**Product**
Three-phase indoor vacuum circuit breaker for 12 kV, on a wheeled truck that is cranked in and out of its cubicle.

**Who needs it**
Switchboard builders and plant operators with 800 mm wide metal-clad cubicles. They want to isolate or swap a breaker without dismantling busbars.

**Ratings**
- 630 A, 50 Hz; 25 kA for 4 s, 63 kA peak
- 42 kV for one minute, 75 kV impulse
- 10,000 operations; dust and occasional condensation

**Use**
- Ready to close again within 15 s
- Can be closed and tripped by hand when the control supply is dead
- Height up to 750 mm, mass up to 150 kg

**Fits the existing cubicle**
- Fixed contacts 35 mm across, entering 15 to 25 mm; phases 210 mm apart, upper and lower rows 275 mm apart, lower row 281 mm above the rail
- Wheels 650 mm over the treads
- Side slots for 20 x 10 mm latches, 680 mm over their tips
- 200 mm from test to service position; pushing home may take 1,500 N
- Crank for a 14 mm square, 125 mm radius; operators' hand key for a 12 mm hexagon
- 58-pin control socket, 220 V AC or DC; sprung earthing shoe under the left edge

**Safety**
- With the breaker closed, a latch not home or the cubicle door open, the crank stops within 10 mm of either end position, even at 25 N m
- No closing between the two positions
- The cubicle's earthing switch is released only in the test position

**Business**
- 1,200 a year, middle price
- Our works does sheet metal, machining, resin casting and vacuum brazing. Large sheets don't fit the deburring drum, and the small lathe can't take a shaft as long as the breaker is wide.

**Design reasoning**

### What the network and the cubicle impose

At 63 kA peak and 210 mm pitch, neighbouring conductors push each other with 2×10⁻⁷ × 63,000² / 0.21 = 3.8 kN/m. That is 720 N on the 190 mm from a terminal's face to the tulip's mouth.

With friction near 0.13 in thread and collar, 25 N m on the crank becomes about 6 kN along a screw of 10 mm lead. Every racking interlock is sized for that. The normal 1,500 N needs about 6 N m, or 50 N on the crank's handle.

### Where the drive can stand

| Choice | Taken | Alternative, and why it loses |
|---|---|---|
| Place of the drive | In front of the poles | Above: the poles reach 600 mm and the drive's walls are 346 mm high, so 946 mm against 750. Below: the lower contact height leaves 64 mm between floor and pole deck |
| Bottle's surroundings | Cast into epoxy | Open bottle on posts: 130 mm of ceramic lies open to dust and condensation |
| Closing energy | Springs | Magnet and capacitors: no closing by hand without a supply |
| Pole deck | 3 mm sheet with webs | 8 mm for the whole folded sheet that it is part of: 17 kg more on an estimated 136 kg, so over 150 |

One folded sheet forms the frame's top, back, slope and pole deck. Four 3 mm webs tie the deck to the floor beside the poles' feet.

### Current through a pole

The path is tulip, arm, upper terminal, fixed stem, contacts, moving stem, flexible link, lower terminal, arm, tulip. The link is the narrowest place: 36 × 8 = 288 mm², so 2.2 A/mm². The arms are bored out for their fixing screws and still have 766 mm² up to the fingers' groove.

The contacts are 54 mm across and open 9 mm. Slanted slots in the cups behind them turn the current, so that its magnetic field spreads the arc. Twelve sprung fingers grip each fixed contact and can swivel to one that stands off centre.

### Energy to close, and to open again

A contact spring of 274 N/mm, compressed 8.5 mm when closed, presses with 2.3 kN. The three take 19 J over their last 3.5 mm, and the opening spring takes another 19 J. Two closing springs of 14.5 N/mm, stretched from 22 to 70 mm, give 64 J. The other 26 J cover friction and motion. A 140 × 25 mm steel disc on the camshaft limits the speed, and a one-way bearing keeps what is left over for the next charge.

The cam swings a 30 mm main shaft by 40°. Cranks, links and levers raise the plunger under each rod by 12.5 mm: 9 mm close the gap, and 3.5 mm compress the contact spring. Each link is threaded: half a turn changes the contact compression by 0.75 × 73/94 = 0.6 mm.

A 20 rpm motor through 17:55 gears turns the camshaft at 37°/s, so the 188° charge takes 5.1 s. By key it takes 34 turns. Buttons and coils turn the same two half-shafts, so closing and tripping need no supply.

### Moving the truck safely

The screw turns in a crossbeam latched to the cubicle; its nut is fixed in the truck. A notched bar on the beam tells the truck where it stands.

- A closed breaker holds a 10 mm bolt in the bar's square notch. At 6 kN its shear stress is 76 MPa. The notch leaves 3 mm of play, so a contact that enters only 15 mm keeps 12 mm. The fingers' grip begins at about 8 mm: with 7 mm of play the contact would stand at its very edge, and a closed breaker could arc there.
- A fork stops two opposite dogs on the screw until the door pushes it clear. The tails of latches that aren't home block the fork. The dogs are the ends of one pin. The end positions lie 20 whole turns apart, so in both the pin stands upright, an eighth of a turn clear of the fork's tooth, and the fork can spring back.
- Between the end positions the bar lifts a rod behind the closing paddle. Its ramps begin 0.3 mm from the plate that carries the rod; at 3 mm the button would still close about 4.5 mm from each end.
- The earthing slide finds its slot in the bar only in the test position.

### Pieces and how they are made

| Pieces | Material | Process and what it asks |
|---|---|---|
| Tray, frame | S235 | Laser, brake, weld, powder; bearing seats bored after welding |
| Beam | S355 box section | Sawn, slotted, welded |
| Main shaft and levers | S355 | Turned on the heavy lathe; laser-cut levers welded on in a jig |
| Cam, stop finger, pawl | 16MnCr5 | Milled, case hardened; inside corners suit the cutter |
| Charging gear, pinion | 42CrMo4 | Hobbed, nitrided, seats ground |
| Pole bodies, rods, arm sleeves | Epoxy | Gelled under pressure; tapered cores, rounded edges |
| Terminals, arms | Copper | Turned, silvered |
| Tulip fingers | Copper | Blanked: 86,400 a year pay for a die |
| Contacts; envelopes | Copper-chromium; alumina | Pressed and sintered; pressed and fired |
| Screw nut, plain bearings | Bronze CuSn12 | Turned or milled |
| Fascia, buttons | ABS V0 | Injection moulded, with draft |
| Shields, cover | DC01 | Laser, brake, powder; the large shields deburred by hand |

Bought: motor, switches, rectifiers, damper, flexible links, rolling bearings, PTFE-lined bushes, plug insert and conduit. The small springs' posts are bought too, turned to drawing with 7 mm heads, and 9 mm for the pawl spring: their loops are up to 6.6 and 8 mm wide inside, and would slip over the usual 6 mm.

### Order of building

1. Braze the bottles, cast the poles round them, then clamp the flexible links and screw in the rods from below.
2. Weld the frame; fit levers, main shaft and damper.
3. Build the mechanism between its four walls on the bench, with most of its wiring, then bolt it in.
4. Bolt on the poles and set gap and compression at the links; add arms and tulips.
5. Build the truck with its beam, and bolt the breaker on.
6. Fit guards, shields, control plug and the last loom; test, then fit the cover.

### Check against the brief

| Target | Verdict |
|---|---|
| 630 A; 25 kA for 4 s, 63 kA peak | To be tested; at most 2.2 A/mm² at 630 A. At 25 kA the link carries 87 A/mm², and 4 s of that heat it from 40 °C to about 260 °C if nothing cools it, and further from its running temperature. Whether foils, silver and nearby resin stand this must be worked out first, or the link made thicker |
| 42 kV, 75 kV | To be tested; see below |
| 10,000 operations; dust and condensation | To be tested; rollers on needles, linkage in lined bushes, bottles cast in epoxy |
| Ready in 15 s | Met: 5.1 s at rated motor speed |
| Hand operation | Met: 34 turns and two buttons |
| Height 750 mm | Met: 656 mm, about 680 mm as the plug's lever swings over |
| Mass 150 kg | Met by estimate: nominally 120 kg, the pieces add up to about 136 kg; to be weighed |
| Cubicle contacts, wheels, latches, stroke | Met: 210, 275 and 281 mm, with fingers that grip a 35 mm contact from about 8 mm of entry and room for 33 mm; 650 mm; 680 mm; 20 turns × 10 mm = 200 mm |
| Crank, key, control socket and supply, earthing shoe | Met: 14 mm square, 12 mm hexagon, 58 pins, a bridge rectifier before motor and each coil, tinned copper angle |
| Crank stops within 10 mm | Missed if the door is opened only between 6 and 10 mm from an end position. The two dogs catch the screw an eighth of a turn on and every half turn after, so then at 1.25 + 5 + 5 = about 11 mm; a single dog would let it run to about 14 mm. The last millimetre must be settled with the buyer. Otherwise met in travel from an end position: 3 mm with the breaker closed, about 1 mm at the fork, or 6 mm if the door is opened on the way; the whole chain's strength at 25 N m is to be tested |
| No closing between positions | Missed within about 2 mm of each end, where the rod isn't up yet and the button still closes; barred over the rest. The rod has to rise 1.9 mm to reach the paddle, and gains about 1.3 mm per millimetre of travel: 0.3 + 1.9 / 1.3 = 1.8 mm. The buyer must say whether that still counts as the end position |
| Earthing switch only in test position | Met: the bar has one slot |
| Middle price | Not costed |

Weak spots, all to be settled before release:

- Inside a closed pole, the air path from the flexible link's screw to the earthed spring cup is only about 115 mm, and the smooth wall from lower terminal to deck is 151 mm. For 75 kV, IEC 60071-2 gives 120 mm where no test is made. So the field there has to be worked out, and the screw's head shielded or the path lengthened, before the impulse test; the wall also needs a voltage test when damp and dusty.
- No window shows whether the springs are charged; only a switch signals it. That need is missed. A flag worked by the camshaft must show it through the fascia; its drive, and a window that can be read from above and is clear of the trip button, have to be worked out.
- The deck's stress at the pole washers is estimated at 207 MPa, close to the steel's 235 MPa yield. It has to be worked out in full, with the bolts' preload and the force at 63 kA, and the deck reinforced under the poles if too little margin is left.
- A test finger may reach the charging gears. This needs checking. The fascia leaves only (23 − 14) / 2 = 4.5 mm round the key's hexagon, too little for a 12 mm finger, so the gears get no guard of their own unless the check finds another way in.
- The control conduit flexes through the 200 mm of racking; that is untested, and needs an endurance run.

Not yet in the model that follows, and holding up its release:

- the spring flag

design.py (build123d, millimetres) builds the pieces and their assembly, and ends with product, the parts list, where each made piece names the folder of its shop programs. Its other words: bodies: what moves as one, the first standing still; joins: how the copies of a body hold; joints: a tree, each at 0 in the pose drawn; stops: copies that meet at the end of a range; loops: pins that close a linkage; couples: gears, screws, belts and cables; followers: pushed along until they touch; rolls: how it runs on the floor; springs: their two ends; order: each copy with the way it comes from, and how far; show: about six seconds of the product at work; along: threaded on before the wire is fixed; yearly: how many are made in a year; spec: the ratings, loads, sizes and flows of such a product; drives: what moves each axis; tools: tool points with their payload; harnesses: wires and cables with their ends, holds and runs, cut to length; fills: oil, gas, sand, potting or vacuum in a vessel, not drawn. Part 1 of 9:

FILE: design.py
"""Indoor withdrawable vacuum circuit breaker, 12 kV 630 A 25 kA, with embedded poles and a spring drive.

It stands open and discharged, in the test position. The wheel flanges touch z = 0, and the beam meets the tray at y = 0.
Angles in the mechanism are counted about +x, from +y toward +z.
"""

import math

from build123d import *


# ---------------------------------------------------------------- chassis
RAIL_Z = 4
WHEEL_D, WHEEL_FLANGE_D, TRACK = 36, 44, 650
WHEEL_Z = RAIL_Z + WHEEL_D / 2
WHEEL_Y = (25, 350)
WHEEL_BUSH, WHEEL_BUSH_AT = (18, 16, 20), 1  # wrapped bush ISO 3547: outside, shaft, width
TRAY_HALF, TRAY_DEPTH, TRAY_T, TRAY_LIP_X, TRAY_WALL_T, TRAY_BACK_T = 298, 372, 3, 244, 6, 4
TRAY_Z0, TRAY_Z1 = 7, 50
TRAY_FLOOR = TRAY_Z0 + TRAY_T
MOUNT_BOLTS = [(x, y) for x in (-260, 260) for y in (50, 325)]  # M10 at 520 x 275
EARTH_BOLT_Y, EARTH_BOLT_Z = (79, 141, 203, 265), 24
EARTH_BAR_T, EARTH_BAR_Y, EARTH_BAR_WIDE, EARTH_BAR_TOP = 4, (52, 292), 40, 37
EARTH_BOLTS = [(-1, y) for y in EARTH_BOLT_Y] + [(1, y) for y in EARTH_BOLT_Y[::3]]  # side and place
BEAM_HALF, BEAM_DEPTH, BEAM_HEIGHT, BEAM_WALL = 326, 35, 40, 3
SCREW_Z = 27
RACK_STROKE, RACK_LEAD, SCREW_D, SCREW_ROOT_D, SCREW_JOURNAL_D, SCREW_TAIL_D = 200, 10, 22, 17, 18, 14
SCREW_NOSE_Y, SCREW_SHOULDER_Y, CRANK_SQUARE = -72, 2, 14
NUT_LENGTH, NUT_D, NUT_FLANGE, NUT_FLANGE_T, NUT_SCREW_X, NUT_PLAY = 38, 30, (60, 32), 10, 24, 0.6
GUSSET_X, GUSSET_T, GUSSET_SIZE = (-36, 52), 5, 34
SCREW_GROOVE, NUT_GROOVE, SCREW_RELIEF_Y, SCREW_CHAMFER = 5.2, 5.4, (3.8, 13), 2.4
SCREW_END_Y = TRAY_WALL_T + NUT_LENGTH + RACK_STROKE
BLOCK_D, BLOCK_LENGTH, COLLAR_LENGTH, COLLAR_PIN_D = 30, 28, 14, 6
BLOCK_CREST = 8  # between two cones of 45 degrees
CHANNEL_HALF, CHANNEL_T, CHANNEL_NOSE_Y, CHANNEL_SCREW_X = 150, 3, -70, 54
BOSS_D, BOSS_BORE, BOSS_NOSE_Y = 44, 34, -74
DOOR_PIN_X, DOOR_DISC_Y, DOOR_PIN_STROKE = 38, -55, 7
FORK_Y, FORK_T, FORK_X, FORK_ARCH_R, FORK_TOOTH_H, BUSH_LENGTH = -24, 8, (-60, 60), 11.3, 6, 9
DOG_D, DOG_LENGTH, DOG_Y = 6, 20, -22  # the pin through the screw's neck; its two ends are the dogs that the door fork stops
SCREW_NECK_D, SCREW_NECK_Y, SQUARE_LENGTH, SQUARE_TURN = 13.6, (-26, -8), 20, 30
COLLAR_PIN_Y = (SCREW_END_Y + BLOCK_LENGTH / 2, -BEAM_DEPTH - 2.2 - COLLAR_LENGTH / 2)
BOSS_HOLE_D, BOSS_HOLE_AT = COLLAR_PIN_D + 0.5, -COLLAR_PIN_Y[1] - BEAM_DEPTH - CHANNEL_T
TONGUE_Y, TONGUE_T, TONGUE_H, TONGUE_TIP_X, TONGUE_SHOULDER_X, TONGUE_STROKE = -11.5, 8, 20, 340, 184, 17
NOSE_T, NOSE_R, NOSE_PLAY = 10, 2, 0.7
NOSE_LAP_X = (288, 310)  # where the nose is welded on the tongue
NOSE_Y = TONGUE_Y - (TONGUE_T + NOSE_T) / 2
TONGUE_GUIDE_X, TONGUE_GUIDE_T, TONGUE_GUIDE_BORE = 107, 15, 11.6
GUIDE_SCREW_X = TONGUE_GUIDE_X + TONGUE_GUIDE_T / 2
BOLT_D, BOLT_NOSE_D, BOLT_Z, BOLT_HEAD_Y, BOLT_STROKE = 10, 4, 33.5, (-22.5, -16), 9  # bars a tongue outside the test position
BEAM_CAP_T, BEAM_CAP_R = 3, 2
BEAM_BOX_HALF = BEAM_HALF - BEAM_CAP_T  # the caps make up the length; the tongues go in before them
CAP_SPIGOT, CAP_SPIGOT_LENGTH, CAP_SCREW_X, GUIDE_TAP_DEPTH = (28, 31), 9, BEAM_BOX_HALF - 5, 10
BEAM_R, BEAM_BUSH_D, BEAM_SLOT_X, BEAM_SLOT_H, HANDLE_TAP_DEPTH = 5, 22, (124, 156), 8, 14
GUIDE_SCREW_Y, GUIDE_SCREW_HOLE, BOLT_BORE = -25, 5, 10.6
BEAM_BLOCK_PLAY, BEAM_BLOCK_R, SEAM_RELIEF = (0.7, 0.3, 1), 3, (8, 0.8)  # of the guides in the raw box section: in front, behind and on top, where its seam lies
HANDLE_X, HANDLE_D, HANDLE_LEG, HANDLE_ARM, HANDLE_CRANK, HANDLE_R = (192, 278), 10, 31, 24, 45, 14
BAR_X, BAR_T, BAR_Z0, BAR_Z1, BAR_LENGTH, BAR_NOTCH = 75, 10, 11, 31, 332, 7  # interlock bar; the interlocks are sized for 25 N m on the crank, or 6 kN
BAR_GUIDE_T, BAR_GUIDE_GAP, BAR_GUIDE_END_Y, BAR_GUIDE_TOP_Z, BAR_PLAY = 5, 11, 104, 47, 0.3
LOCK_PIVOT, LOCK_T, LOCK_EYE_R, LOCK_BACK, LOCK_REACH, LOCK_NOSE_R, LOCK_HEEL = (58, 44), 10, 9.5, 4, 45.5, 5, 19  # lengths from the lock plate's pivot
LOCK_NOTCH_Y, LOCK_RAMP, LOCK_ROOM, ROD_FOOT_D = (12.1, 36.3), 8, 16, 4  # in an end position the ramps begin 0.3 from the lock plate
CATCH_BOLT_Y, CATCH_HEAD_D, CATCH_HEAD_Z, CATCH_STEM_D, CATCH_STROKE, CATCH_BACKLASH = 82.5, 10, (33, 63), 8, 7, (1, 3)  # backlash: toward the end position, and away from it
CATCH_GUIDE_W, CATCH_GUIDE_Z, CATCH_PLAY = 20, (31.5, 81.5), 0.2
SLIDE_Y, SLIDE_Z, SLIDE_T, SLIDE_STROKE, SLIDE_POST_X, SLIDE_PEG_X, SLIDE_PEG_LENGTH = 120, 19, 3, 10, (125, 235), 165, 12
SLIDE_W, SLIDE_NOSE_W, KEEP_X, KEEP_T = 28, 22, BAR_X + BAR_GUIDE_GAP / 2 + BAR_GUIDE_T, 10
SLIDE_TONGUE_Y = (298, 324)
POSITION_SWITCH_X, POSITION_SWITCH_PRESS, POSITION_SWITCH_LAG, POSITION_PLUNGER_D = -22, 3, 2, 8  # the block's crest stops so far short of a plunger, which is made only in the last 2 of the racking stroke
POSITION_SWITCH_Y = [SCREW_END_Y + BLOCK_LENGTH / 2 - way + side * (BLOCK_CREST / 2 + POSITION_SWITCH_LAG) for way, side in ((0, 1), (RACK_STROKE, -1))]
POSITION_SCREW_X = (-29, -40)

# ---------------------------------------------------------------- frame and covers
FRAME_HALF, FRAME_T, SIDE_X, SIDE_T = 296, 3, 294, 4
FRAME_FRONT_Y, FRAME_BACK_Y, FRAME_TOP_Z, KNEE_Z, DECK_Y0, DECK_Y1, DECK_Z, SKIRT_Z = -26, 146, 494, 275, 201, 378, 120, 96
FLOOR_Z, FLOOR_LIP_Z = TRAY_Z1 + FRAME_T, 76
FLOOR_WINDOW_X, FLOOR_WINDOW_Y, FLOOR_WINDOW, WINDOW_R = (-155, 0, 155), 299, (140, 80), 12  # to save weight
FRONT_WINDOW_X, FRONT_WINDOW_Y, FRONT_WINDOW = (-20, 170), 95, (135, 170)  # in the floor under the mechanism, to save weight; the tray closes them from below
BAND_PATH = [(DECK_Y1, SKIRT_Z), (DECK_Y1, DECK_Z), (DECK_Y0, DECK_Z), (FRAME_BACK_Y, KNEE_Z), (FRAME_BACK_Y, FRAME_TOP_Z), (FRAME_FRONT_Y, FRAME_TOP_Z)]
WALL_Y, DECK_BORE = FRAME_BACK_Y - FRAME_T, 32
LIFTING_HOLE, LIFTING_D = (107, 458), 35
HOOK_BOX_SIZE, HOOK_BOX_DEEP, BULKHEAD_SLOT_H = 64, 32, 44
GUARD_HALF, GUARD_TOP_Z, GUARD_SCREWS = 286, 113, [(x, 104) for x in (-270, -90, 90, 270)]
SPARE_HOLES = [(163, 137), (173, 137), (110, 287), (120, 287), (83, 442), (83, 432), (2, 442), (2, 432), (-9, 461)]
SIDE_SCREWS = [(y, 397) for y in (-4, 111)]  # M4 from inside, in the right side plate
SHEET_T = 2
COVER_Y, COVER_HALF, COVER_Z0, COVER_FLANGE_Y, COVER_FLANGE_Z = -30, 298, 54, -15, (80, 478)
COVER_SCREWS = [(-284, 67), (284, 67)]
COVER_PINS, COVER_PIN_D, COVER_PIN_LENGTH = [(-240, -20), (240, -20)], 4, 6  # hook the cover's top on the frame
FASCIA_Y, FASCIA_HALF, FASCIA_Z0, FASCIA_Z1, FASCIA_WALL = -43, 188, 61, 491, 3
FASCIA_SCREWS = [(x, z) for x in (-170, 170) for z in (88, 300, 467)]
FASCIA_RIB_X, FASCIA_RIB_Z, FASCIA_RIB_T, FASCIA_RIB_H = (-139, -38, 38, 139), (125, 180, 240, 325, 380, 445), 1.6, 6
FLAG_WINDOW, BLANK_WINDOW, COUNTER_WINDOW, CHARGE_HOLE = (0, 411), (109, 411), (0, 355), (162, 211)
FASCIA_DEEP, OPEN_WINDOWS = COVER_Y - FASCIA_Y, [(FLAG_WINDOW, 48, 34, 5, 5), (COUNTER_WINDOW, 25, 14, 4, 2)]  # middle, width, height, depth, bevel
BUTTON_X, BUTTON_Z, BUTTON_D, BUTTON_FACE_Y, BUTTON_FLOOR_Y, BUTTON_STROKE, BUTTON_CHAMFER = 72, 276, 30, -40, -16, 8, 0.5
WELL_FLOOR_Y, WELL_HOLE_D = -22, 23  # round the charging hexagon
PUSHER_AF, PUSHER_HEX_T, PUSHER_THREAD = 14, 4, 12
SHIELD_X, SHIELD_Y0, SHIELD_Y, SHIELD_TOP_Z, SHIELD_FOOT_Z = 319, -10, 40, 638, 498
SHIELD_SCREWS = [(65, 114), (65, 420)]
TOP_SCREW_X, TOP_SCREW_Z = 302, (512, 622)
TOP_SCREWS = [(x, z) for x in (-TOP_SCREW_X, TOP_SCREW_X) for z in TOP_SCREW_Z]
TOP_FOOT_SCREWS = [(-200, 56), (200, 56)]
HOOD_X, HOOD_Y0, HOOD_Y1, HOOD_Z0, HOOD_TAB_Z = 262, -42, 78, 522, 652
BRACKET_Y0, BRACKET_Y1, BRACKET_Z0, BRACKET_HEIGHT, BRACKET_WIDTH, BRACKET_T = 252, 428, RAIL_Z + 77, 80, 29, 3
BRACKET_BOLT_Y, BRACKET_BOLT_Z, BRACKET_SPARE_Z, BRACKET_SLOT = (272, 343), 105, 136, 10

# ---------------------------------------------------------------- control plug
ELBOW_X, ELBOW_Y, ELBOW_R, ELBOW_MOUTH_X, CONDUIT_Z = -107, 14, 22, -156, 513
ELBOW_SCREWS, ELBOW_SCREW_DEEP, ELBOW_WALL = [(-17, -16.5), (-17, 16.5)], 28, 2.5
ELBOW_HIGH, ELBOW_MOUTH = CONDUIT_Z - FRAME_TOP_Z, ELBOW_MOUTH_X - ELBOW_X
CONDUIT_D, CONDUIT_ROOT_D, CONDUIT_BORE, CONDUIT_PITCH, CONDUIT_BARB = 28.5, 25, 24, 9, 0.5
CONDUIT_BOW = [(-235, 13, 513), (-288, -12, 514), (-298, -48, 521), (-272, -82, 537), (-220, -92, 556), (-135, -56, 572)]
PLUG_AT, PLUG_TILT, PLUG_ROLL = (79, -2, 574), 5, 8
PLUG_HALF, PLUG_WIDE, PLUG_SKIRT_WIDE, PLUG_WALL, PLUG_FILLET = 100, 28, 30, 2.5, 1
PLUG_Z0, PLUG_STEP_Z, PLUG_Z1, PLUG_ENTRY_Z, PLUG_LID_T = -39, -12, 30, 13, 3
PLUG_SCREWS = [(x, y) for x in (-70, 78) for y in (-22.5, 22.5)]
LID_TAB_Y, LID_TAB, LID_TAB_DEEP = (-14, 14), (2.5, 9), 3
PLUG_LEDGE_Z, PLUG_RECESS, INSERT_SCREW_X = PLUG_STEP_Z - 1.5, 9.5, 66
LEVER_T, LEVER_SWING, LEVER_STOP, LEVER_INSIDE, LEVER_LEAN = 3, 97.5, (58.6, 20.5), PLUG_SKIRT_WIDE + 0.5, 0.6
LEVER_PIN_NECK = LEVER_T + 0.4
LEVER_BRIDGE = [(30, 54), (42.5, 54), (54, 62.3), (90, 72.6)]  # its underside

# ---------------------------------------------------------------- poles: heights from the deck, depths from the pole's axis
POLE_X, POLE_Y, ARM_PITCH = (-210, 0, 210), 284, 275
LOWER_Z = RAIL_Z + 281 - DECK_Z
UPPER_Z = LOWER_Z + ARM_PITCH
POLE_R, POLE_SHOULDER_Z, NECK_R, POLE_BORE_R, POLE_BLEND_R = 60, 420, 42, 45, 5
UPPER_BOSS_D, LOWER_BOSS_D = 78, 76
BASE_HALF, BASE_Y1, BASE_HEIGHT = 61, 97, 42
SPINE_HALF, SPINE_Y1, SPINE_Z1 = 48, 78, 170
POLE_RIB_Z0, POLE_RIB_PITCH, POLE_RIBS = 53, 14, 5
POLE_BOLTS = [(x, y) for x in (-45, 45) for y in (-45, 75)]  # M10
POLE_WASHER = (23, 10.5, 2.5)  # DIN 6796 M10, pressed flat; it spreads the bolt's pull over the deck
DECK_WEB_X = [x + side * (BASE_HALF + FRAME_T / 2) for x in POLE_X for side in (-1, 1) if x * side <= 0]  # beside each pole's foot, where no side plate stands
INSERT_D, INSERT_LENGTH = 18, 28
TERMINAL_D, TERMINAL_FLAT, TERMINAL_FACE_Y, SPIGOT_D = 45, 14, 125, 70
LOWER_TERMINAL_Y, UPPER_TERMINAL_Y, POCKET_HALF, POCKET_Y, LINK_BOLT_Y = 47, -22, 21, 70, 58
TERMINAL_SEAT, ARM_TAP_DEPTH, LINK_TAP_DEPTH, FIXED_TAP_DEPTH = 6, 28, 22, 25
GAP, WIPE = 9, 3.5
BOTTLE_Z0, CAP_H, CAP_T, CAP_R, CAP_HOLE_D = 230, 12, 1, 34, 34
ENVELOPE_D, ENVELOPE_BORE, ENVELOPE_H, CUSHION_T = 86, 76, 130, 2
BOTTLE_Z1 = BOTTLE_Z0 + ENVELOPE_H + 2 * CAP_H
CONTACT_Z, CONTACT_D, CONTACT_T, CUP_H, CUP_SPIGOT_D, CUP_BASE_T, CONTACT_SLOTS = 320, 54, 5, 18, 16, 6, 6
CUP_WALL, CUP_SLOT, CUP_SLOT_W, CUP_SLOT_FLOOR = 7, [(-12, -2), (8, 10)], 3, 15.5
SUPPORT_D, SUPPORT_WALL, SUPPORT_SEAT, SUPPORT_VENT = 30, 2.5, 1, 5
SUPPORT_H = CUP_H - CUP_BASE_T + 2 * SUPPORT_SEAT
CUP_SLOT_ANGLES = [22 + 360 * k / CONTACT_SLOTS for k in range(CONTACT_SLOTS)]
VAPOUR_Z0, VAPOUR_D, VAPOUR_H, VAPOUR_T = 280, 70, 72, 1.5
VAPOUR_BEAD_BORE, VAPOUR_BEAD_R, VAPOUR_BEAD_H, VAPOUR_BLEND_H = 61, 2, 3, 10
VAPOUR_RING_D, VAPOUR_RING_H, VAPOUR_SKIRT_BORE, VAPOUR_SKIRT_H = 74.6, 11, 72.2, 7
STEM_Z0, STEM_D, STEM_FLATS, STEM_FLATS_Z, FIXED_STEM_D = 192, 24, 21, 262, 42
GUIDE_FLANGE_D, GUIDE_FLANGE_T, GUIDE_EAR_X, GUIDE_EAR_W = 46, 3, 49.5, 14
BELLOWS_D, BELLOWS_BORE, BELLOWS_LENGTH = 48, 36, 43
BELLOWS_TOP = BOTTLE_Z0 + CAP_T + BELLOWS_LENGTH
FLEX_T, FLEX_WIDE, FLEX_LOOP_Y, FLEX_LOOP_Z, FLEX_KNEE_R = 8, 36, (16, 45), 219, 2
STEM_STUD, STEM_STUD_IN, STEM_WASHER, STEM_NUT = 60, 22, (29, 13, 3), (12, 18, 10.8)  # the nut is drawn to 30 N m with the stem yoke held, before the rod goes in
YOKE_T, YOKE_HUB_D, YOKE_REACH, YOKE_W, YOKE_NOTCH = 3, 30, 42.5, 24, 4
ROD_TOP = STEM_Z0 - FLEX_T - YOKE_T - STEM_WASHER[2] - STEM_NUT[2]
SPRING_CUP_Z, SPRING_CUP_D, SPRING_CUP_H, GLAND_D, GLAND_H, CONTACT_SPRING_LENGTH = 8, 48, 74, 42, 10, 52
ROD_Z1, SHED_D, SHED_PITCH, SHEDS = ROD_TOP - 4, 76, 17, 6
ROD_COLLAR_D, ROD_TAP_DEPTH = 28, 21
PLUNGER_D, PLUNGER_FLANGE_T, FORK_DEEP, FORK_SLOT = 25, 6, 28, (10.8, 10)
STEM_TAP_DEPTH, CUP_BORE, CUP_FLATS, CUP_FLATS_H, GLAND_PIN_X = 28, 40.5, 46, 7, 16.5
ARM_D, ARM_LENGTH, ARM_BORE, ARM_POCKET_D, ARM_BOLT_GRIP = 40, 157, 13.5, 25, 48
SLEEVE_LAND, SLEEVE_COLLAR_DEEP, SLEEVE_BELL_DEEP = 141, 28, 36
TULIP_FINGERS, FINGER_T, FINGER_LENGTH, TULIP_BORE = 12, 5, 49, 33.5  # for a fixed contact of 35
GARTER_D, GARTER_SEAT_R, GARTER_AT = 3.5, 30, (6, 10, 39, 43)
CAGE_T, CAGE_SEAT_R, CAGE_BORE, CAGE_FLOAT = 2, 22, 37, 1  # the fingers swivel on their heels to a contact that stands 2.5 off centre
CAGE_AT = (ARM_LENGTH - CAGE_T - SLEEVE_LAND, 26)

# ---------------------------------------------------------------- spring drive
MAIN, MAIN_D, MAIN_SWING, MAIN_OVERRUN, MAIN_STOP, MAIN_BEARING_X = (117, 178), 30, 40, 1, 42.5, 276  # the stop stands clear of the cam's full lift
JOURNAL_D, BEARING_D, BEARING_W, HOUSING_D = 20, 42, 12, 48  # 6004
CAP_BEAD_H = 1
BEARING_BOSS_D, BEARING_BOSS_T, HOUSING_CIRCLIP = 66, 8, (45.5, 55, 1.75)  # DIN 471: groove, outside, thickness
LINK_BUSH, ROLLER_NEEDLE = (12, 10, 10), (16, 12, 10)  # wrapped bush ISO 3547, and HK 1210: outside, shaft, width
POLE_CRANK_R, POLE_CRANK_ANGLE, CRANK_T, LINK_T, LINK_X = 32, 218, 10, 5, 5.5
LINK_BAR, LINK_NOSE, LINK_CROTCH, LINK_FORK_END, LINK_STUD = 20, 11, 14, 26, 40  # the fork's lengths count from its pin
LEVER_PIVOT, LEVER_FRONT = (211, 86), 94
PIVOT_ACCESS_D = 16  # lets drill and reamer through to the deck ribs
RIB_Y = (LEVER_PIVOT[0] - 15, LEVER_PIVOT[0] + 35)
ROLLER_R, ROLLER_ANGLE, ROLLER_D, ROLLER_W, ROLLER_ARM_X, ARM_T = 50, 150, 28, 21, 11, 6
ARM_R, ARM_ANGLE, ARM_TIP_R, HUB_R, STRIKER_HOLE = 36, 160, 10, 21, 10.2
FLAG_ARM_X, DAMPER_X, AUX_ARM_X, SPRING_ARM_X, SPRING_ARM_T = 33, -121, -262, 264, 12
OPENING_R, OPENING_T, OPENING_OFFSET = 34, 10, 16  # the opening spring's arm and lug, and how far beside them it hangs
CAMSHAFT, CAM_T, CHARGED, CAM_RISE, CAM_RAMP, CAM_DROP, CAM_UNDERCUT = (58, 249), 16, 188, (192, 304), 20, 334, 13  # the dwell lasts 10 ms or more; pawl and trip shaft set in 7
CRANK_R, CRANK_D, CRANK_W, SPRING_OFFSET, SPRING_PIN_D, SPRING_COLLAR_D = 24, 140, 25, 30, 14, 20
SWITCH_CAM_X, SWITCH_CAM_W, DRIVER_END_X, CAMSHAFT_TAP_DEPTH, ROLLER_PIN_WAY = -62, 20, 60, 18, 18
CRANK_X = SWITCH_CAM_X - SWITCH_CAM_W
EYE_D, EYE_SEAT_D, EYE_GROOVE, EYE_W, EYE_NEEDLE = 28, 22, 6.4, 13, (18, 12, 12)  # HK 1212: outside, shaft, width
CRANK_PIN_SEAT_D, CRANK_PIN_SHOULDER = SPRING_PIN_D - 1.96, SPRING_OFFSET - EYE_W / 2 - 0.2
BACKSTOP_D, BACKSTOP_W, BACKSTOP_SEAT_D = 47, 14, 53  # CSK 20 P
ANCHOR, OPENING_ANCHOR, ANCHOR_TAP_DEPTH, TIE_TAP_DEPTH = (58, 460), (85, 401), 16, 10
LATCH_R, LATCH_ANGLE, LATCH_D, LATCH_SEAT_D, LATCH_TURN, LATCH_BITE = 71, 130, 16, 28, 18, 20
NEEDLE_D, NEEDLE_W, LATCH_FLANGE_D, ROOT_R = 22, 22, 32, 1  # HK 1622; the radius in the corners of what is hardened
CATCH_X, CATCH_T, CATCH_HUB_D, PAWL_SWING, PAWL_PEG, PAWL_PEG_LENGTH = 22, 8, 36, 18, (50, 112), 20
PAWL_T, PAWL_BUSH_D, PAWL_PLAY = CATCH_T - 0.2, 24, 0.03
CATCH_R, CUTTER_R = LATCH_R - 0.5, 7
PAWL_OVERTRAVEL = 1.5  # on its stop the pawl's tip stands 1.8 clear of the trip shaft, which can then reset
PAWL_STOP_D, PAWL_STOP_FOOT_D, PAWL_STOP_TAP_DEPTH = 8, 16, 15
PADDLE_X, PADDLE_W, PADDLE_T, PADDLE_FLAT, PADDLE_DOWN, PADDLE_BAR_D = 62, 18, 3, 5, 36, 2.5
HEEL_REACH, HEEL_TOP, HEEL_T, HEEL_PLAY = 16, -22, 5, 0.5  # on the closing paddle, from its axis
BLOCK_PIVOT, BLOCK_T, BLOCK_EYE_R, BLOCK_FOOT_R, BLOCK_LIP, BLOCK_SWING, BLOCK_PEG_AT, BLOCK_POST, BLOCK_PEG_LENGTH = (114, 283), 5, 10, 6, 4, 8, 60, (133, 236), 12
BLOCK_FOOT_ANGLE, BLOCK_STUD_D, BLOCK_JOURNAL_D, BLOCK_TAP_DEPTH = 105, 16, 10, 14
COIL_X, COIL_Y, COIL_Z, COIL_STROKE = 73, 28, 336, 10  # the two releases; their lengths count from the bracket toward the rear
COIL_D, COIL_BORE, COIL_MOUTH_D, COIL_LENGTH, COIL_NECK_D, COIL_END, COIL_VENT = 35, 32, 33, 81, 18, 93, 8
SPOUT_AT, SPOUT_D, SPOUT_HOLE_D, SPOUT_BORE, SPOUT_LENGTH = (0, -13), 4.4, 4.6, 2.6, 8  # on the bobbin: it takes the leads out through the case's floor
CORE_FLANGE_T, CORE_FACE, CORE_NOSE, CORE_SEAT, CORE_POCKET_D, POLE_CONE, POLE_CONE_D = 4, 37, 10, 14, 7, 40, 13
ARMATURE_D, ARMATURE_END, COIL_PIN_D, COIL_PIN_HOLE, COIL_PIN_LENGTH, STOP_SLEEVE_D, STOP_SLEEVE_BORE, RESIDUAL_GAP = 14, 91, 4, 3.97, 70, 5.2, 4.1, 0.2
BOBBIN_LENGTH, BOBBIN_D, BOBBIN_FLANGE_D, BOBBIN_FLANGE_T, WINDING_D, WRAP_T = 72, 16.8, 31.8, 2.2, 29, 0.5
BOBBIN_GROOVE_Z, BOBBIN_FLAT_X = BOBBIN_LENGTH - BOBBIN_FLANGE_T + 1, BOBBIN_FLANGE_D / 2 - 0.8
COIL_BRACKET_T, COIL_BRACKET_W, COIL_BRACKET_FOOT, COIL_SCREW_AT = 3, 32, 19, (13, 10)
COIL_SCREWS = [(COIL_Y - COIL_SCREW_AT[0], COIL_Z + side * COIL_SCREW_AT[1]) for side in (-1, 1)]
RETURN_POST, PAWL_ANCHOR = (60, 360), (106, 350)
POST_NECK_D, POST_NECK_W, POST_HEAD_D, PAWL_HEAD_D = 3.8, 1.6, 7, 9  # of a spring post; its head is as long as its neck, and wider than the loop that it holds
INNER_X, OUTER_X, PARTITION_T, PARTITION_Y0, PARTITION_Z0, PARTITION_Z1 = 50, 180, 5, -12, 140, 486
PARTITION_WINDOWS = {INNER_X: (65, 118, 378, 438), OUTER_X: (25, 100, 295, 435)}  # y and z, from and to
FOOT_Z0, FOOT_W, FOOT_BOLT_X, FOOT_BOLT_Z = 290, 39, 27, (315, 465)
SADDLE_T, SADDLE_H, SADDLE_Y, SADDLE_HOLE_D, SADDLE_SCREWS = 10, 65, (-24, 25), 7, [(17, -24), (17, 24)]
MODULE, GEAR_TEETH, PINION_TEETH, WHEEL_TEETH, WORM_D, BACKLASH = 2, 55, 17, 20, 20, 0.15
GEAR_X, GEAR_W, PINION_W, PINION_SHAFT_D, WORM_WHEEL_W, CLUTCH_D, CLUTCH_W = 84, 14, 16, 16, 16, 22, 16
WHEEL_HUB_D, CLUTCH_BUSH_W = 28, 8
WORM_BEARING_Y, WORM_BEARING_T, WORM_BEARING_H, WORM_JOURNAL_D, WORM_SCREW_Z, WORM_BEARING_R, WORM_FOOT_T = (-16, 58), 10, 46, 14, 17, 10, 11.5
HEX_Y, HEX_AF, HEX_LENGTH, WORM_HALF, WORM_RELIEF, WORM_CHAMFER, WORM_PLAY, WHEEL_BACKLASH = -41, 12, 16, 14, 8, 4.4, 0.1, 0.4
GEAR_HUB_X, GEAR_HUB_D, GEAR_BUSH_D, PINION_HUB_D, PINION_HUB_W, SET_SCREW_X = 74, 48, 39, 28, 20, 67
LOBE_HUB_D, LOBE_AT, LOBE_R, LOBE_LAG = 40, 27, 14, 15
DRIVER_D, DRIVER_SLEEVE_D, NOTCH_R, CIRCLIP = 74, 35, 2, (33, 41, 1.5)  # DIN 471: groove, outside, thickness
DRIVE_STUD_R, DRIVE_STUD_ANGLE, DRIVE_STUD_D, DRIVE_POST_ANGLE, DRIVE_PEG_LENGTH, LONG_POST = 45, 88, 8, 158, 16, 25
DRIVE_PAWL_T, DRIVE_LEAN, DRIVE_KICK, DRIVE_EYE_R, DRIVE_NOSE, DRIVE_NOSE_H, DRIVE_HUMP, DRIVE_TAIL, DRIVE_TAIL_ANGLE, DRIVE_TAIL_R = 8, 130, 24, 7, (24, 4), 7, (8, -11), 32, 160, 4
MOTOR_SCREWS = [(-24, -24), (24, -24), (-24, 2), (24, 2)]
FLAG_PIVOT, FLAG_R, FLAG_H, FLAG_HALF, FLAG_ARM, FLAG_POSE = (40, 411), 70, 56, 39, 65, 11
REAR_TIE, COUNTER_BAR, COUNTER_BAR_SIZE, COUNTER_PLUNGER_Y, COUNTER_STROKE = (120, 335), (-2, 339), 14, -24, 4
AUX, AUX_SCREWS = (95, 270), [(-18, -18), (18, 18)]
CHARGE_SWITCH, CHARGE_SWITCH_SCREWS, CHARGE_SWITCH_PRESS, CHARGE_SWITCH_W, CHARGE_PLUNGER_X = (60, 205), [(-22, -13), (-8, -13)], 3.5, 20, -68
ROD_GUIDE_Z, ROD_CLIP_Z, ROD_TOP_Z = 230, 195, 265.5
ROD_GUIDE_W, ROD_GUIDE_T, ROD_GUIDE_END, COUNTER_SCREW_X = 25, 12, 8, 10
DAMPER_STROKE, DAMPER_ROLLER_D, DAMPER_ROLLER_W, DAMPER_RIB_T, DAMPER_RIB_AT = 5, 26, 8.6, 4, 22  # it brakes only the last 3.6 of the gap
BOARD_AT, BOARD_SIZE, BOARD_T, BOARD_STAND = (62, 374), (110, 150), 1.6, 10
BOARD_HOLES = [(u, v) for u in (-50, 50) for v in (-70, 0, 70)]
BOARD_PLUGS = {"loom": (8, 67), "motor": (39, 52), "closing coil": (39, 34), "trip coil": (39, 16), "charge switch": (39, -10), "test switch": (39, -35), "service switch": (39, -53), "auxiliary switch": (2, -67)}
RECTIFIER_AT, RECTIFIER_W, RECTIFIER_T, RECTIFIER_H, RECTIFIER_HOLE, TAB, TAB_PITCH = (8, 400), 28.5, 11, 23, 5.2, (6.3, 0.8), 16.6  # KBPC case, with tabs DIN 46244
PIN_PLAY, RACEWAY_PLAY, LEAD_IN = 0.05, 0.01, 0.5
BUSH_GRIP, GEAR_BUSH_GRIP = 0.04, 0.06  # a pressed bush closes by its interference, and is bored so much larger
CLINCH, WELD_NUT = {4: (5.4, 7.9, 2), 5: (6.4, 8.7, 2), 6: (8.7, 11, 4)}, {8: (10.5, 14, 6.5), 10: (12.5, 17, 8)}  # clinch nuts, and weld nuts DIN 929, by thread: hole, across, height
KEY_W, KEY_SEAT, KEYWAY_TO, KEYWAY_R = 6, 6.5, 12.8, 0.5  # DIN 6885 on a shaft of 20, from its axis
LOW_KEY_H, LOW_KEY_SEAT, LOW_KEYWAY_TO = 4, 7.5, 11.6  # DIN 6885-3, for the backstop
CLIPS = {8: (6, 12, 0.7), 10: (8, 16, 1), 12: (9, 18.5, 1.1), 16: (12, 23, 1.3)}  # DIN 6799 by shaft: groove, outside, thickness

# ---------------------------------------------------------------- wiring
GROMMET, WALL_GROMMET, GROMMET_LIP = (28, 23), (14, 8), 2  # hole and bore: in the frame's top and floor, and in the switch partition
FLOOR_GROMMET_AT, WALL_GROMMET_AT, EARTH_STUD = (-169, 28), (28, 468), (5, 472)
HAND_HOLE_AT, HAND_HOLE = (-195, 117.5), (85, 125)  # in the floor: through it the chassis loom's plug is fed up its grommet, once the frame stands on the tray
EARTH_NUT, RING_T = (5, 8, 4.7), 0.8  # ISO 4032; the ring terminal is DIN 46237
MOUNT_SIZE, MOUNT_H, MOUNT_FLOOR, TIE_SLOT = (12, 18), 8.5, 3.5, (5, 1.6)  # screw-on mount for ties up to 4.8 wide
EDGE_CLIP_W, EDGE_CLIP_JAW, EDGE_CLIP_WALL, EDGE_CLIP_HEAD = 12, 10, 1.5, 4
CLAMP_BORE, CLAMP_T, CLAMP_W, CLAMP_REACH = 16, 1.5, 10, 16  # P-clip round the control loom; reach: from its screw to the loom
PLUG_CLAMP_X, PLUG_BOSS_D, PLUG_PILOT = -81, 8, (2.8, 11)
PLUG_BOSS_Z = PLUG_ENTRY_Z - CLAMP_BORE / 2 - CLAMP_T
INSERT_TOP, INSERT_BACK, INSERT_PITCH, INSERT_COLUMNS, INSERT_ROWS = PLUG_LEDGE_Z - PLUG_WALL, 8, 8, 15, 4
LOOM_WEB_Y, LOOM_WEB_X, LOOM_FLANGE_Z, LOOM_SHELF_Z, LOOM_SHELF_Y = 8, -109, (344, 396), 328, -18  # the loom bracket
LOOM_SCREWS, LOOM_CLAMP_X, LOOM_CLAMP_Z = [(-4, 354), (-4, 386)], -114, 440
SOCKET_LEG_Y, SOCKET_LEG_TOP_Z, SOCKET_SHELF_Z, SOCKET_SHELF_X, SOCKET_SHELF_Y = (22, 46), 286, 138, -155, 10  # the socket bracket
SOCKET_SCREWS, SOCKET_TIE, SOCKET_TIE_BRIDGE = [(32, 250), (32, 278)], (0, 214), 8
SIGNAL_SOCKET_AT, SIGNAL_POLES, CHASSIS_POLES = (-142, -6), 22, 8
MINI_FIT_PITCH, MINI_FIT_WALL, MINI_FIT_FRONT, MINI_FIT_BACK, MINI_FIT_DEEP = 4.2, 1, 10, 14, 9.5  # Mini-Fit Jr. panel housings, from the panel's face
PARTITION_STEP, CROSSING_Z = (10, 286), 258  # the switch partition's front corner is cut away, for the loom to pass
LOOM_Z = 474  # the loads' loom runs along the partitions' front edges, over the flag
BOARD_MOUNTS, SUPPLY_MOUNT, COIL_MOUNT, CHARGE_MOUNT = [(-3, z) for z in (300, 338, 440)], (EARTH_STUD[0], 430), (58, 385), (2, 154)  # y and z on the partitions
TRAY_MOUNTS = [(-95, 225, 90), (-95, 150, 90), (-95, 75, 90), (-132, FLOOR_GROMMET_AT[1], 0)]  # x, y and the loom's heading
SWITCH_TAB, SMALL_TAB, TAB_LENGTH = (4.8, 0.8), (2.8, 0.5), 7  # DIN 46244
AUX_WAFERS, AUX_TAB_Z = 5, (16.5, 5.5, -5.5, -16.5)
CHARGE_POLES, CHARGE_TAB_Y = 4, (-19, -11.5, -4)  # common, make, break
POSITION_CASE, POSITION_TAB_Y, POSITION_TAB_Z = 22, 6.5, (13.5, 22)
COIL_JOINT = 3  # a coil's leads are soldered on this far inside the bobbin's flange
MOTOR_CAN_AT, MOTOR_TOP, MOTOR_OUTLET, MOTOR_LEAD_PITCH = (29, -16), 160, (14, 4), 8  # its leads leave the end cap through the two holes of a rubber bush

SIDE, FRONT, PLAN, CUT = Plane.YZ, Plane.XZ, Plane.XY, Mode.SUBTRACT
RIGHT, LEFT, REAR, FORE, UP, DOWN = (1, 0, 0), (-1, 0, 0), (0, 1, 0), (0, -1, 0), (0, 0, 1), (0, 0, -1)
SIDES = (-1, 1)


# ---------------------------------------------------------------- places worked out from the sizes
def polar(radius, angle, centre=(0, 0)):
    return (centre[0] + radius * math.cos(math.radians(angle)), centre[1] + radius * math.sin(math.radians(angle)))


def heading(start, end):
    return math.degrees(math.atan2(end[1] - start[1], end[0] - start[0]))


def turned(point, angle, centre=(0, 0)):
    """The point, turned about the centre and measured from it."""
    return polar(math.dist(point, centre), heading(centre, point) + angle)


def shifted(centre, offsets):
    return [(centre[0] + u, centre[1] + v) for u, v in offsets]


LEVER_REAR = POLE_Y - LEVER_PIVOT[0]
LEVER_TILT = math.degrees(math.asin((GAP + WIPE) / 2 / LEVER_REAR))
LEVER_PIN = polar(LEVER_FRONT, 180 - LEVER_TILT, LEVER_PIVOT)
PLUNGER_PIN = polar(LEVER_REAR, -LEVER_TILT, LEVER_PIVOT)
POLE_CRANK_PIN = polar(POLE_CRANK_R, POLE_CRANK_ANGLE, MAIN)
POLE_LINK_LENGTH = math.dist(POLE_CRANK_PIN, LEVER_PIN)
ROLLER = polar(ROLLER_R, ROLLER_ANGLE, MAIN)
ARM_PIN = polar(ARM_R, ARM_ANGLE, MAIN)
SHAFT_STOP = polar(14, ARM_ANGLE + 101, polar(ARM_R, ARM_ANGLE + MAIN_STOP, MAIN))
DAMPER_TIP = polar(ARM_R, ARM_ANGLE + 180, MAIN)
OPENING_PIN = polar(OPENING_R, ARM_ANGLE, MAIN)
AUX_PIN = polar(ARM_R, ARM_ANGLE, AUX)
FLAG_PIN = polar(FLAG_ARM, FLAG_POSE, FLAG_PIVOT)
FLAG_EDGE_Z = FLAG_PIVOT[1] + turned((-FLAG_R, -FLAG_H / 2), FLAG_POSE)[1]
CRANK_PIN = polar(CRANK_R, 90, CAMSHAFT)
LATCH = polar(LATCH_R, LATCH_ANGLE, CAMSHAFT)
CATCH_ANGLE = LATCH_ANGLE - math.degrees(math.asin(LATCH_D / 2 / LATCH_R))  # where finger and pawl meet their half-shafts
TRIP_POSE = LATCH_BITE - math.degrees(math.asin((LATCH_R**2 + LATCH_D**2 / 4 - (CATCH_R + 0.02) ** 2) / (LATCH_R * LATCH_D)))
PAWL_X, PAWL_TAIL_ANGLE = -CATCH_X - (CATCH_T + PAWL_T) / 2, CATCH_ANGLE - PAWL_SWING - 5
PAWL_POST = polar(PAWL_PEG[0], PAWL_PEG[1] + PAWL_SWING, CAMSHAFT)
PAWL_STOP = shifted(CAMSHAFT, [turned((38, -PAWL_STOP_D / 2), PAWL_TAIL_ANGLE - PAWL_OVERTRAVEL)])[0]
PINION_Z = CHARGE_HOLE[1] - (WORM_D + MODULE * WHEEL_TEETH) / 2

PINION = (CAMSHAFT[0] - math.sqrt((MODULE * (GEAR_TEETH + PINION_TEETH) / 2) ** 2 - (CAMSHAFT[1] - PINION_Z) ** 2), PINION_Z)
INNER_FACE, OUTER_FACE = INNER_X + PARTITION_T, OUTER_X + PARTITION_T
PADDLE_MID, PADDLE_BACK_Y = PADDLE_X + PADDLE_W / 2, LATCH[0] - PADDLE_FLAT
PADDLE_EYE = (-PADDLE_FLAT - PADDLE_T / 2, RETURN_POST[1] - LATCH[1])
TRIP_EYE, CLOSING_EYE = shifted(LATCH, [turned(PADDLE_EYE, TRIP_POSE), PADDLE_EYE])
PAWL_SPRING_X, SLIDE_SPRING_Z = -CATCH_X - 0.1 - PAWL_PEG_LENGTH + 1.5 * POST_NECK_W, SLIDE_Z + SLIDE_PEG_LENGTH - 1.5 * POST_NECK_W
LOCK_ROD_Y = PADDLE_BACK_Y + 4.5
LOCK_SOLE = LOCK_PIVOT[1] - BAR_Z1
LOCK_POSE = math.degrees(math.asin((LOCK_SOLE - LOCK_NOSE_R + BAR_NOTCH) / math.hypot(LOCK_REACH, LOCK_SOLE - LOCK_NOSE_R)) - math.atan2(LOCK_SOLE - LOCK_NOSE_R, LOCK_REACH))
LOCK_TOP_Z = LOCK_PIVOT[1] + LOCK_BACK / math.cos(math.radians(LOCK_POSE)) - (LOCK_PIVOT[0] - LOCK_ROD_Y - ROD_FOOT_D / 2) * math.tan(math.radians(LOCK_POSE))
CATCH_TOP_Z = polar(ARM_R, ARM_ANGLE + MAIN_SWING, MAIN)[1] - ARM_TIP_R + CATCH_STROKE
CATCH_SPRING_Z = (CATCH_GUIDE_Z[1], CATCH_GUIDE_Z[1] + ROD_GUIDE_Z - ROD_CLIP_Z)
CATCH_CLIP_Z = CATCH_SPRING_Z[1] + CLIPS[CATCH_STEM_D][2]
POSITION_TIP_R = POSITION_PLUNGER_D / 2 - 0.1
POSITION_PRESSED = POSITION_SWITCH_PRESS - POSITION_TIP_R + math.sqrt(POSITION_TIP_R**2 - (POSITION_SWITCH_LAG - 0.1) ** 2)  # in an end position
BEARING_BOSS_X = SIDE_X - SIDE_T - BEARING_BOSS_T
BLOCK_X = BAR_X - BLOCK_T / 2
BLOCK_FOOT = polar(ARM_TIP_R + BLOCK_FOOT_R + 0.02, BLOCK_FOOT_ANGLE, ARM_PIN)
BLOCK_PEG, BLOCK_SPRING_X = polar(BLOCK_PEG_AT, heading(BLOCK_PIVOT, BLOCK_FOOT), BLOCK_PIVOT), INNER_X + PAWL_PEG_LENGTH - 1.5 * POST_NECK_W
GEAR_FACE_X = GEAR_X + GEAR_W
DRIVER_X = GEAR_FACE_X + 0.2
DRIVER_FACE_X, DRIVE_SPRING_X, DRIVE_POSE = DRIVER_X + SPRING_ARM_T, DRIVER_X + DRIVE_PEG_LENGTH - 1.5 * POST_NECK_W, DRIVE_STUD_ANGLE + DRIVE_LEAN
GEAR_STUD, GEAR_POST = polar(DRIVE_STUD_R, DRIVE_STUD_ANGLE), polar(DRIVE_STUD_R, DRIVE_POST_ANGLE)
DRIVE_STUD, DRIVE_POST = shifted(CAMSHAFT, [GEAR_STUD, GEAR_POST])
DRIVE_PEG = shifted(DRIVE_STUD, [turned(DRIVE_HUMP, DRIVE_POSE)])[0]
CLOSING_SPRING_X = (CRANK_X - CRANK_W - SPRING_OFFSET, DRIVER_FACE_X + SPRING_OFFSET)
FOOT_BOLTS = [(side * (x + FOOT_BOLT_X), z) for side in SIDES for x in (INNER_X, OUTER_X) for z in FOOT_BOLT_Z]
PLUG = Pos(PLUG_AT) * Rot(0, -PLUG_TILT, 0) * Rot(PLUG_ROLL, 0, 0)


# ---------------------------------------------------------------- sketches
def outline(*corners):
    """A face from corners (u, v), or (u, v, radius) where they are rounded."""
    if sum(a[0] * b[1] - b[0] * a[1] for a, b in zip(corners, corners[1:] + corners[:1])) < 0:
        corners = corners[::-1]
    ends = []
    for before, corner, after in zip(corners[-1:] + corners[:-1], corners, corners[1:] + corners[:1]):
        tip, radius = Vector(corner[:2]), corner[2] if len(corner) > 2 else 0
        back, on = (Vector(before[:2]) - tip).normalized(), (Vector(after[:2]) - tip).normalized()
        half = math.radians(back.get_angle(on)) / 2
        middle = tip + (back + on).normalized() * (radius / math.sin(half) - radius) if radius else None
        ends.append((tip + back * (radius / math.tan(half)), middle, tip + on * (radius / math.tan(half))))
    edges = []
    for (start, middle, end), following in zip(ends, ends[1:] + ends[:1]):
        if middle is not None:
            edges.append(Edge.make_three_point_arc(start, middle, end))
        if (following[0] - end).length > 1e-6:
            edges.append(Edge.make_line(end, following[0]))
    return Face(Wire(edges))


def span(u0, u1, v0, v1, radius=0):
    return outline((u0, v0, radius), (u1, v0, radius), (u1, v1, radius), (u0, v1, radius))


def window(centre, wide, high, radius=0):
    return span(centre[0] - wide / 2, centre[0] + wide / 2, centre[1] - high / 2, centre[1] + high / 2, radius)


def discs(diameter, *centres):
    with BuildSketch() as sketch:
        with Locations(*(centres or [(0, 0)])):
            Circle(diameter / 2)
    return sketch.sketch


def hexagon(flats):
    return outline(*[polar(flats / math.sqrt(3), 60 * k) for k in range(6)])


def edges_at(shape, z):
    """The edges that lie level at that height."""
    return shape.edges().filter_by(lambda edge: all(abs((edge @ at).Z - z) < 0.001 for at in (0, 0.4, 1)))


def half_section(*corners):
    """The half of a turned piece, as corners (radius, z)."""
    return FRONT * outline(*corners)


def steps(*rows, bore=0, lead=(0, 0)):
    """The half of a stepped shaft or bush, from rows (diameter, from, to); lead: the chamfers at its two ends."""
    wall = [corner for d, z0, z1 in rows for corner in ((d / 2, z0), (d / 2, z1))]
    (r0, z0), (r1, z1) = wall[0], wall[-1]
    foot = [(r0 - lead[0], z0), (r0, z0 + lead[0])] if lead[0] else wall[:1]
    head = [(r1, z1 - lead[1]), (r1 - lead[1], z1)] if lead[1] else wall[-1:]
    return half_section((bore / 2, z0), *foot, *wall[1:-1], *head, (bore / 2, z1))


def faces_of(path, thickness, radius):
    """Corners of both faces of a sheet that is bent along the path and lies to its left."""
    ways = [(Vector(b) - Vector(a)).normalized() for a, b in zip(path, path[1:])]
    near, far = [], []
    for point, before, after in zip(path, ways[:1] + ways, ways + ways[-1:]):
        mitre = Vector(-before.Y - after.Y, before.X + after.X) * (thickness / (1 + before.dot(after)))
        turn = before.cross(after).Z
        radii = (0, 0) if abs(turn) < 1e-9 else (radius + thickness, radius) if turn > 0 else (radius, radius + thickness)
        near.append((*point, radii[0]))
        far.append((point[0] + mitre.X, point[1] + mitre.Y, radii[1]))
    return near, far


def folded(path, thickness, radius=None):
    """The section of a bent sheet; the inside radius is one thickness unless given."""
    near, far = faces_of(path, thickness, radius or thickness)
    return outline(*near, *far[::-1])


def lever_outline(*eyes):
    """The outline that wraps eyes (u, radius) in a row along u."""
    with BuildSketch() as sketch:
        for u, radius in eyes:
            with Locations((u, 0)):
                Circle(radius)
        for (u0, r0), (u1, r1) in zip(eyes, eyes[1:]):
            lean = math.degrees(math.acos((r0 - r1) / (u1 - u0)))
            add(outline(polar(r0, -lean, (u0, 0)), polar(r1, -lean, (u1, 0)), polar(r1, lean, (u1, 0)), polar(r0, lean, (u0, 0))))
    return sketch.sketch


def keyed_bore():
    """Bore of 20 with a DIN 6885 keyway of 6, downward."""
    with BuildSketch() as sketch:
        Circle(JOURNAL_D / 2)
        add(span(-KEY_W / 2, KEY_W / 2, -KEYWAY_TO, 0, KEYWAY_R))
    return sketch.sketch


def gear_outline(teeth, first, backlash=BACKLASH):
    """Involute teeth of 20 degrees; the first one points at that angle."""
    pitch = MODULE * teeth / 2
    base, root, tip = pitch * math.cos(math.radians(20)), pitch - 1.25 * MODULE, pitch + MODULE
    involute = lambda r: math.degrees(math.tan(roll := math.acos(min(base / r, 1))) - roll)
    half = lambda r: math.degrees((math.pi * MODULE - backlash) / 4 / pitch) + involute(pitch) - involute(r)
    radii, edges = [max(base, root) + (tip - max(base, root)) * k / 4 for k in range(5)], []
    for k in range(teeth):
        at = first + 360 * k / teeth
        rising, falling = [polar(r, at - half(r)) for r in radii], [polar(r, at + half(r)) for r in radii[::-1]]
        edges += [Edge.make_spline([Vector(p) for p in flank]) for flank in (rising, falling)]
        edges.append(Edge.make_three_point_arc(rising[-1], polar(tip, at), falling[0]))
        edges.append(Edge.make_three_point_arc(polar(root, at + half(root)), polar(root, at + 180 / teeth), polar(root, at + 360 / teeth - half(root))))
        if root < base:
            edges += [Edge.make_line(polar(root, at - half(root)), rising[0]), Edge.make_line(falling[-1], polar(root, at + half(root)))]
    return Face(Wire(edges))


def left_hand_turn(section, lead):
    """One turn of a left-hand groove about z, from its section (radius, z)."""
    return Solid.sweep(half_section(*section), Edge.make_helix(lead, lead, section[0][0], lefthand=True), is_frenet=True)


def place(x, y, z, way=UP, spin=0):
    """Puts a piece's origin at the point, with its z along the way."""
    return Plane((x, y, z), x_dir=REAR if abs(way[0]) > 0.5 else RIGHT, z_dir=way).location * Rot(0, 0, spin)


def swung(x, pivot, angle=0):
    """Puts a piece of the mechanism on its pivot, turned about x."""
    return Pos(x, *pivot) * Rot(angle, 0, 0)


def strung(start, end, across):
    """Puts a spring from one point toward another, with its y across if it can be."""
    way = Vector(end) - Vector(start)
    return Plane(start, x_dir=Vector(across).cross(way) if way.Y or way.Z or across != RIGHT else REAR, z_dir=way).location


# ================================================================ chassis
def make_tray():  # masked from the powder and zinc sprayed where the earth bar lies
    with BuildPart() as tray:
        path = [(-TRAY_LIP_X, TRAY_Z1), (-TRAY_HALF, TRAY_Z1), (-TRAY_HALF, TRAY_Z0), (TRAY_HALF, TRAY_Z0), (TRAY_HALF, TRAY_Z1), (TRAY_LIP_X, TRAY_Z1)]
        extrude(FRONT * folded(path, TRAY_T), amount=-TRAY_DEPTH)
        extrude(SIDE * discs(10.2, *[(y, WHEEL_Z) for y in WHEEL_Y]), amount=TRAY_HALF, both=True, mode=CUT)
        for side, y in EARTH_BOLTS:
            extrude(SIDE * discs(6.6, (y, EARTH_BOLT_Z)), amount=side * TRAY_HALF, mode=CUT)
        extrude(SIDE * span(SLIDE_TONGUE_Y[0] - 0.5, SLIDE_TONGUE_Y[1] + 0.5, SLIDE_Z - 0.5, SLIDE_Z + SLIDE_T + 0.5), amount=TRAY_HALF, mode=CUT)
        extrude(PLAN.offset(TRAY_Z1) * discs(WELD_NUT[10][0], *MOUNT_BOLTS), amount=-TRAY_T, mode=CUT)
        extrude(discs(8.1, *[(x, SLIDE_Y) for x in SLIDE_POST_X]), amount=TRAY_FLOOR, mode=CUT)
        extrude(discs(CATCH_HEAD_D + 1, (BAR_X, CATCH_BOLT_Y)), amount=TRAY_FLOOR, mode=CUT)  # the catch bolt goes in through it
        extrude(discs(4, *[(POSITION_SWITCH_X + x, y) for x in POSITION_SCREW_X for y in POSITION_SWITCH_Y]), amount=TRAY_FLOOR, mode=CUT)  # M4
        extrude(discs(4, *[at[:2] for at in TRAY_MOUNTS]), amount=TRAY_FLOOR, mode=CUT)  # M4 for the tie mounts
    return tray.part


def tray_wall_outline():
    return FRONT * span(TRAY_T - TRAY_HALF, TRAY_HALF - TRAY_T, TRAY_FLOOR, TRAY_Z1 - TRAY_T, TRAY_T)


def make_tray_front():
    with BuildPart() as wall:
        extrude(tray_wall_outline(), amount=-TRAY_WALL_T)
        extrude(FRONT * discs(26, (0, SCREW_Z)), amount=-TRAY_WALL_T, mode=CUT)
        extrude(FRONT * discs(6, *[(side * NUT_SCREW_X, SCREW_Z) for side in SIDES]), amount=-TRAY_WALL_T, mode=CUT)  # M6
        extrude(FRONT * window((DOOR_PIN_X, SCREW_Z + 20), 14, 54, 7), amount=-TRAY_WALL_T, mode=CUT)
        extrude(FRONT * span(BAR_X - BAR_T / 2 - BAR_GUIDE_T, BAR_X + BAR_T / 2 + BAR_GUIDE_T, TRAY_FLOOR, BAR_Z1 + BAR_PLAY), amount=-TRAY_WALL_T, mode=CUT)  # with room for the bar's welds
    return wall.part


def make_tray_back():
    with BuildPart() as wall:
        extrude(tray_wall_outline(), amount=-TRAY_BACK_T)
        extrude(FRONT * discs(10.2, (0, SCREW_Z)), amount=-TRAY_BACK_T, mode=CUT)
    return wall.part


def make_nut_gusset():  # takes the lead nut's thrust into the tray's floor
    with BuildPart() as gusset:
        extrude(SIDE * outline((0, 0), (GUSSET_SIZE, 0), (GUSSET_SIZE, GUSSET_T), (GUSSET_T, GUSSET_SIZE), (0, GUSSET_SIZE)), amount=GUSSET_T / 2, both=True)
    return gusset.part


def make_wheel():
    """Along z from the tray's side; the tread runs on the cubicle's rail."""
    wide, bore = TRACK / 2 - TRAY_HALF, WHEEL_BUSH[0] / 2
    with BuildPart() as wheel:
        revolve(half_section((bore, 0.3), (13, 0.3), (13, 4), (WHEEL_FLANGE_D / 2, 4, 1), (WHEEL_FLANGE_D / 2, 8, 1), (WHEEL_D / 2, 9.5, 1), (WHEEL_D / 2, wide, 2),
                             (13, wide, 0.5), (13, wide - 5.3), (bore, wide - 5.3)), Axis.Z)
    return wheel.part
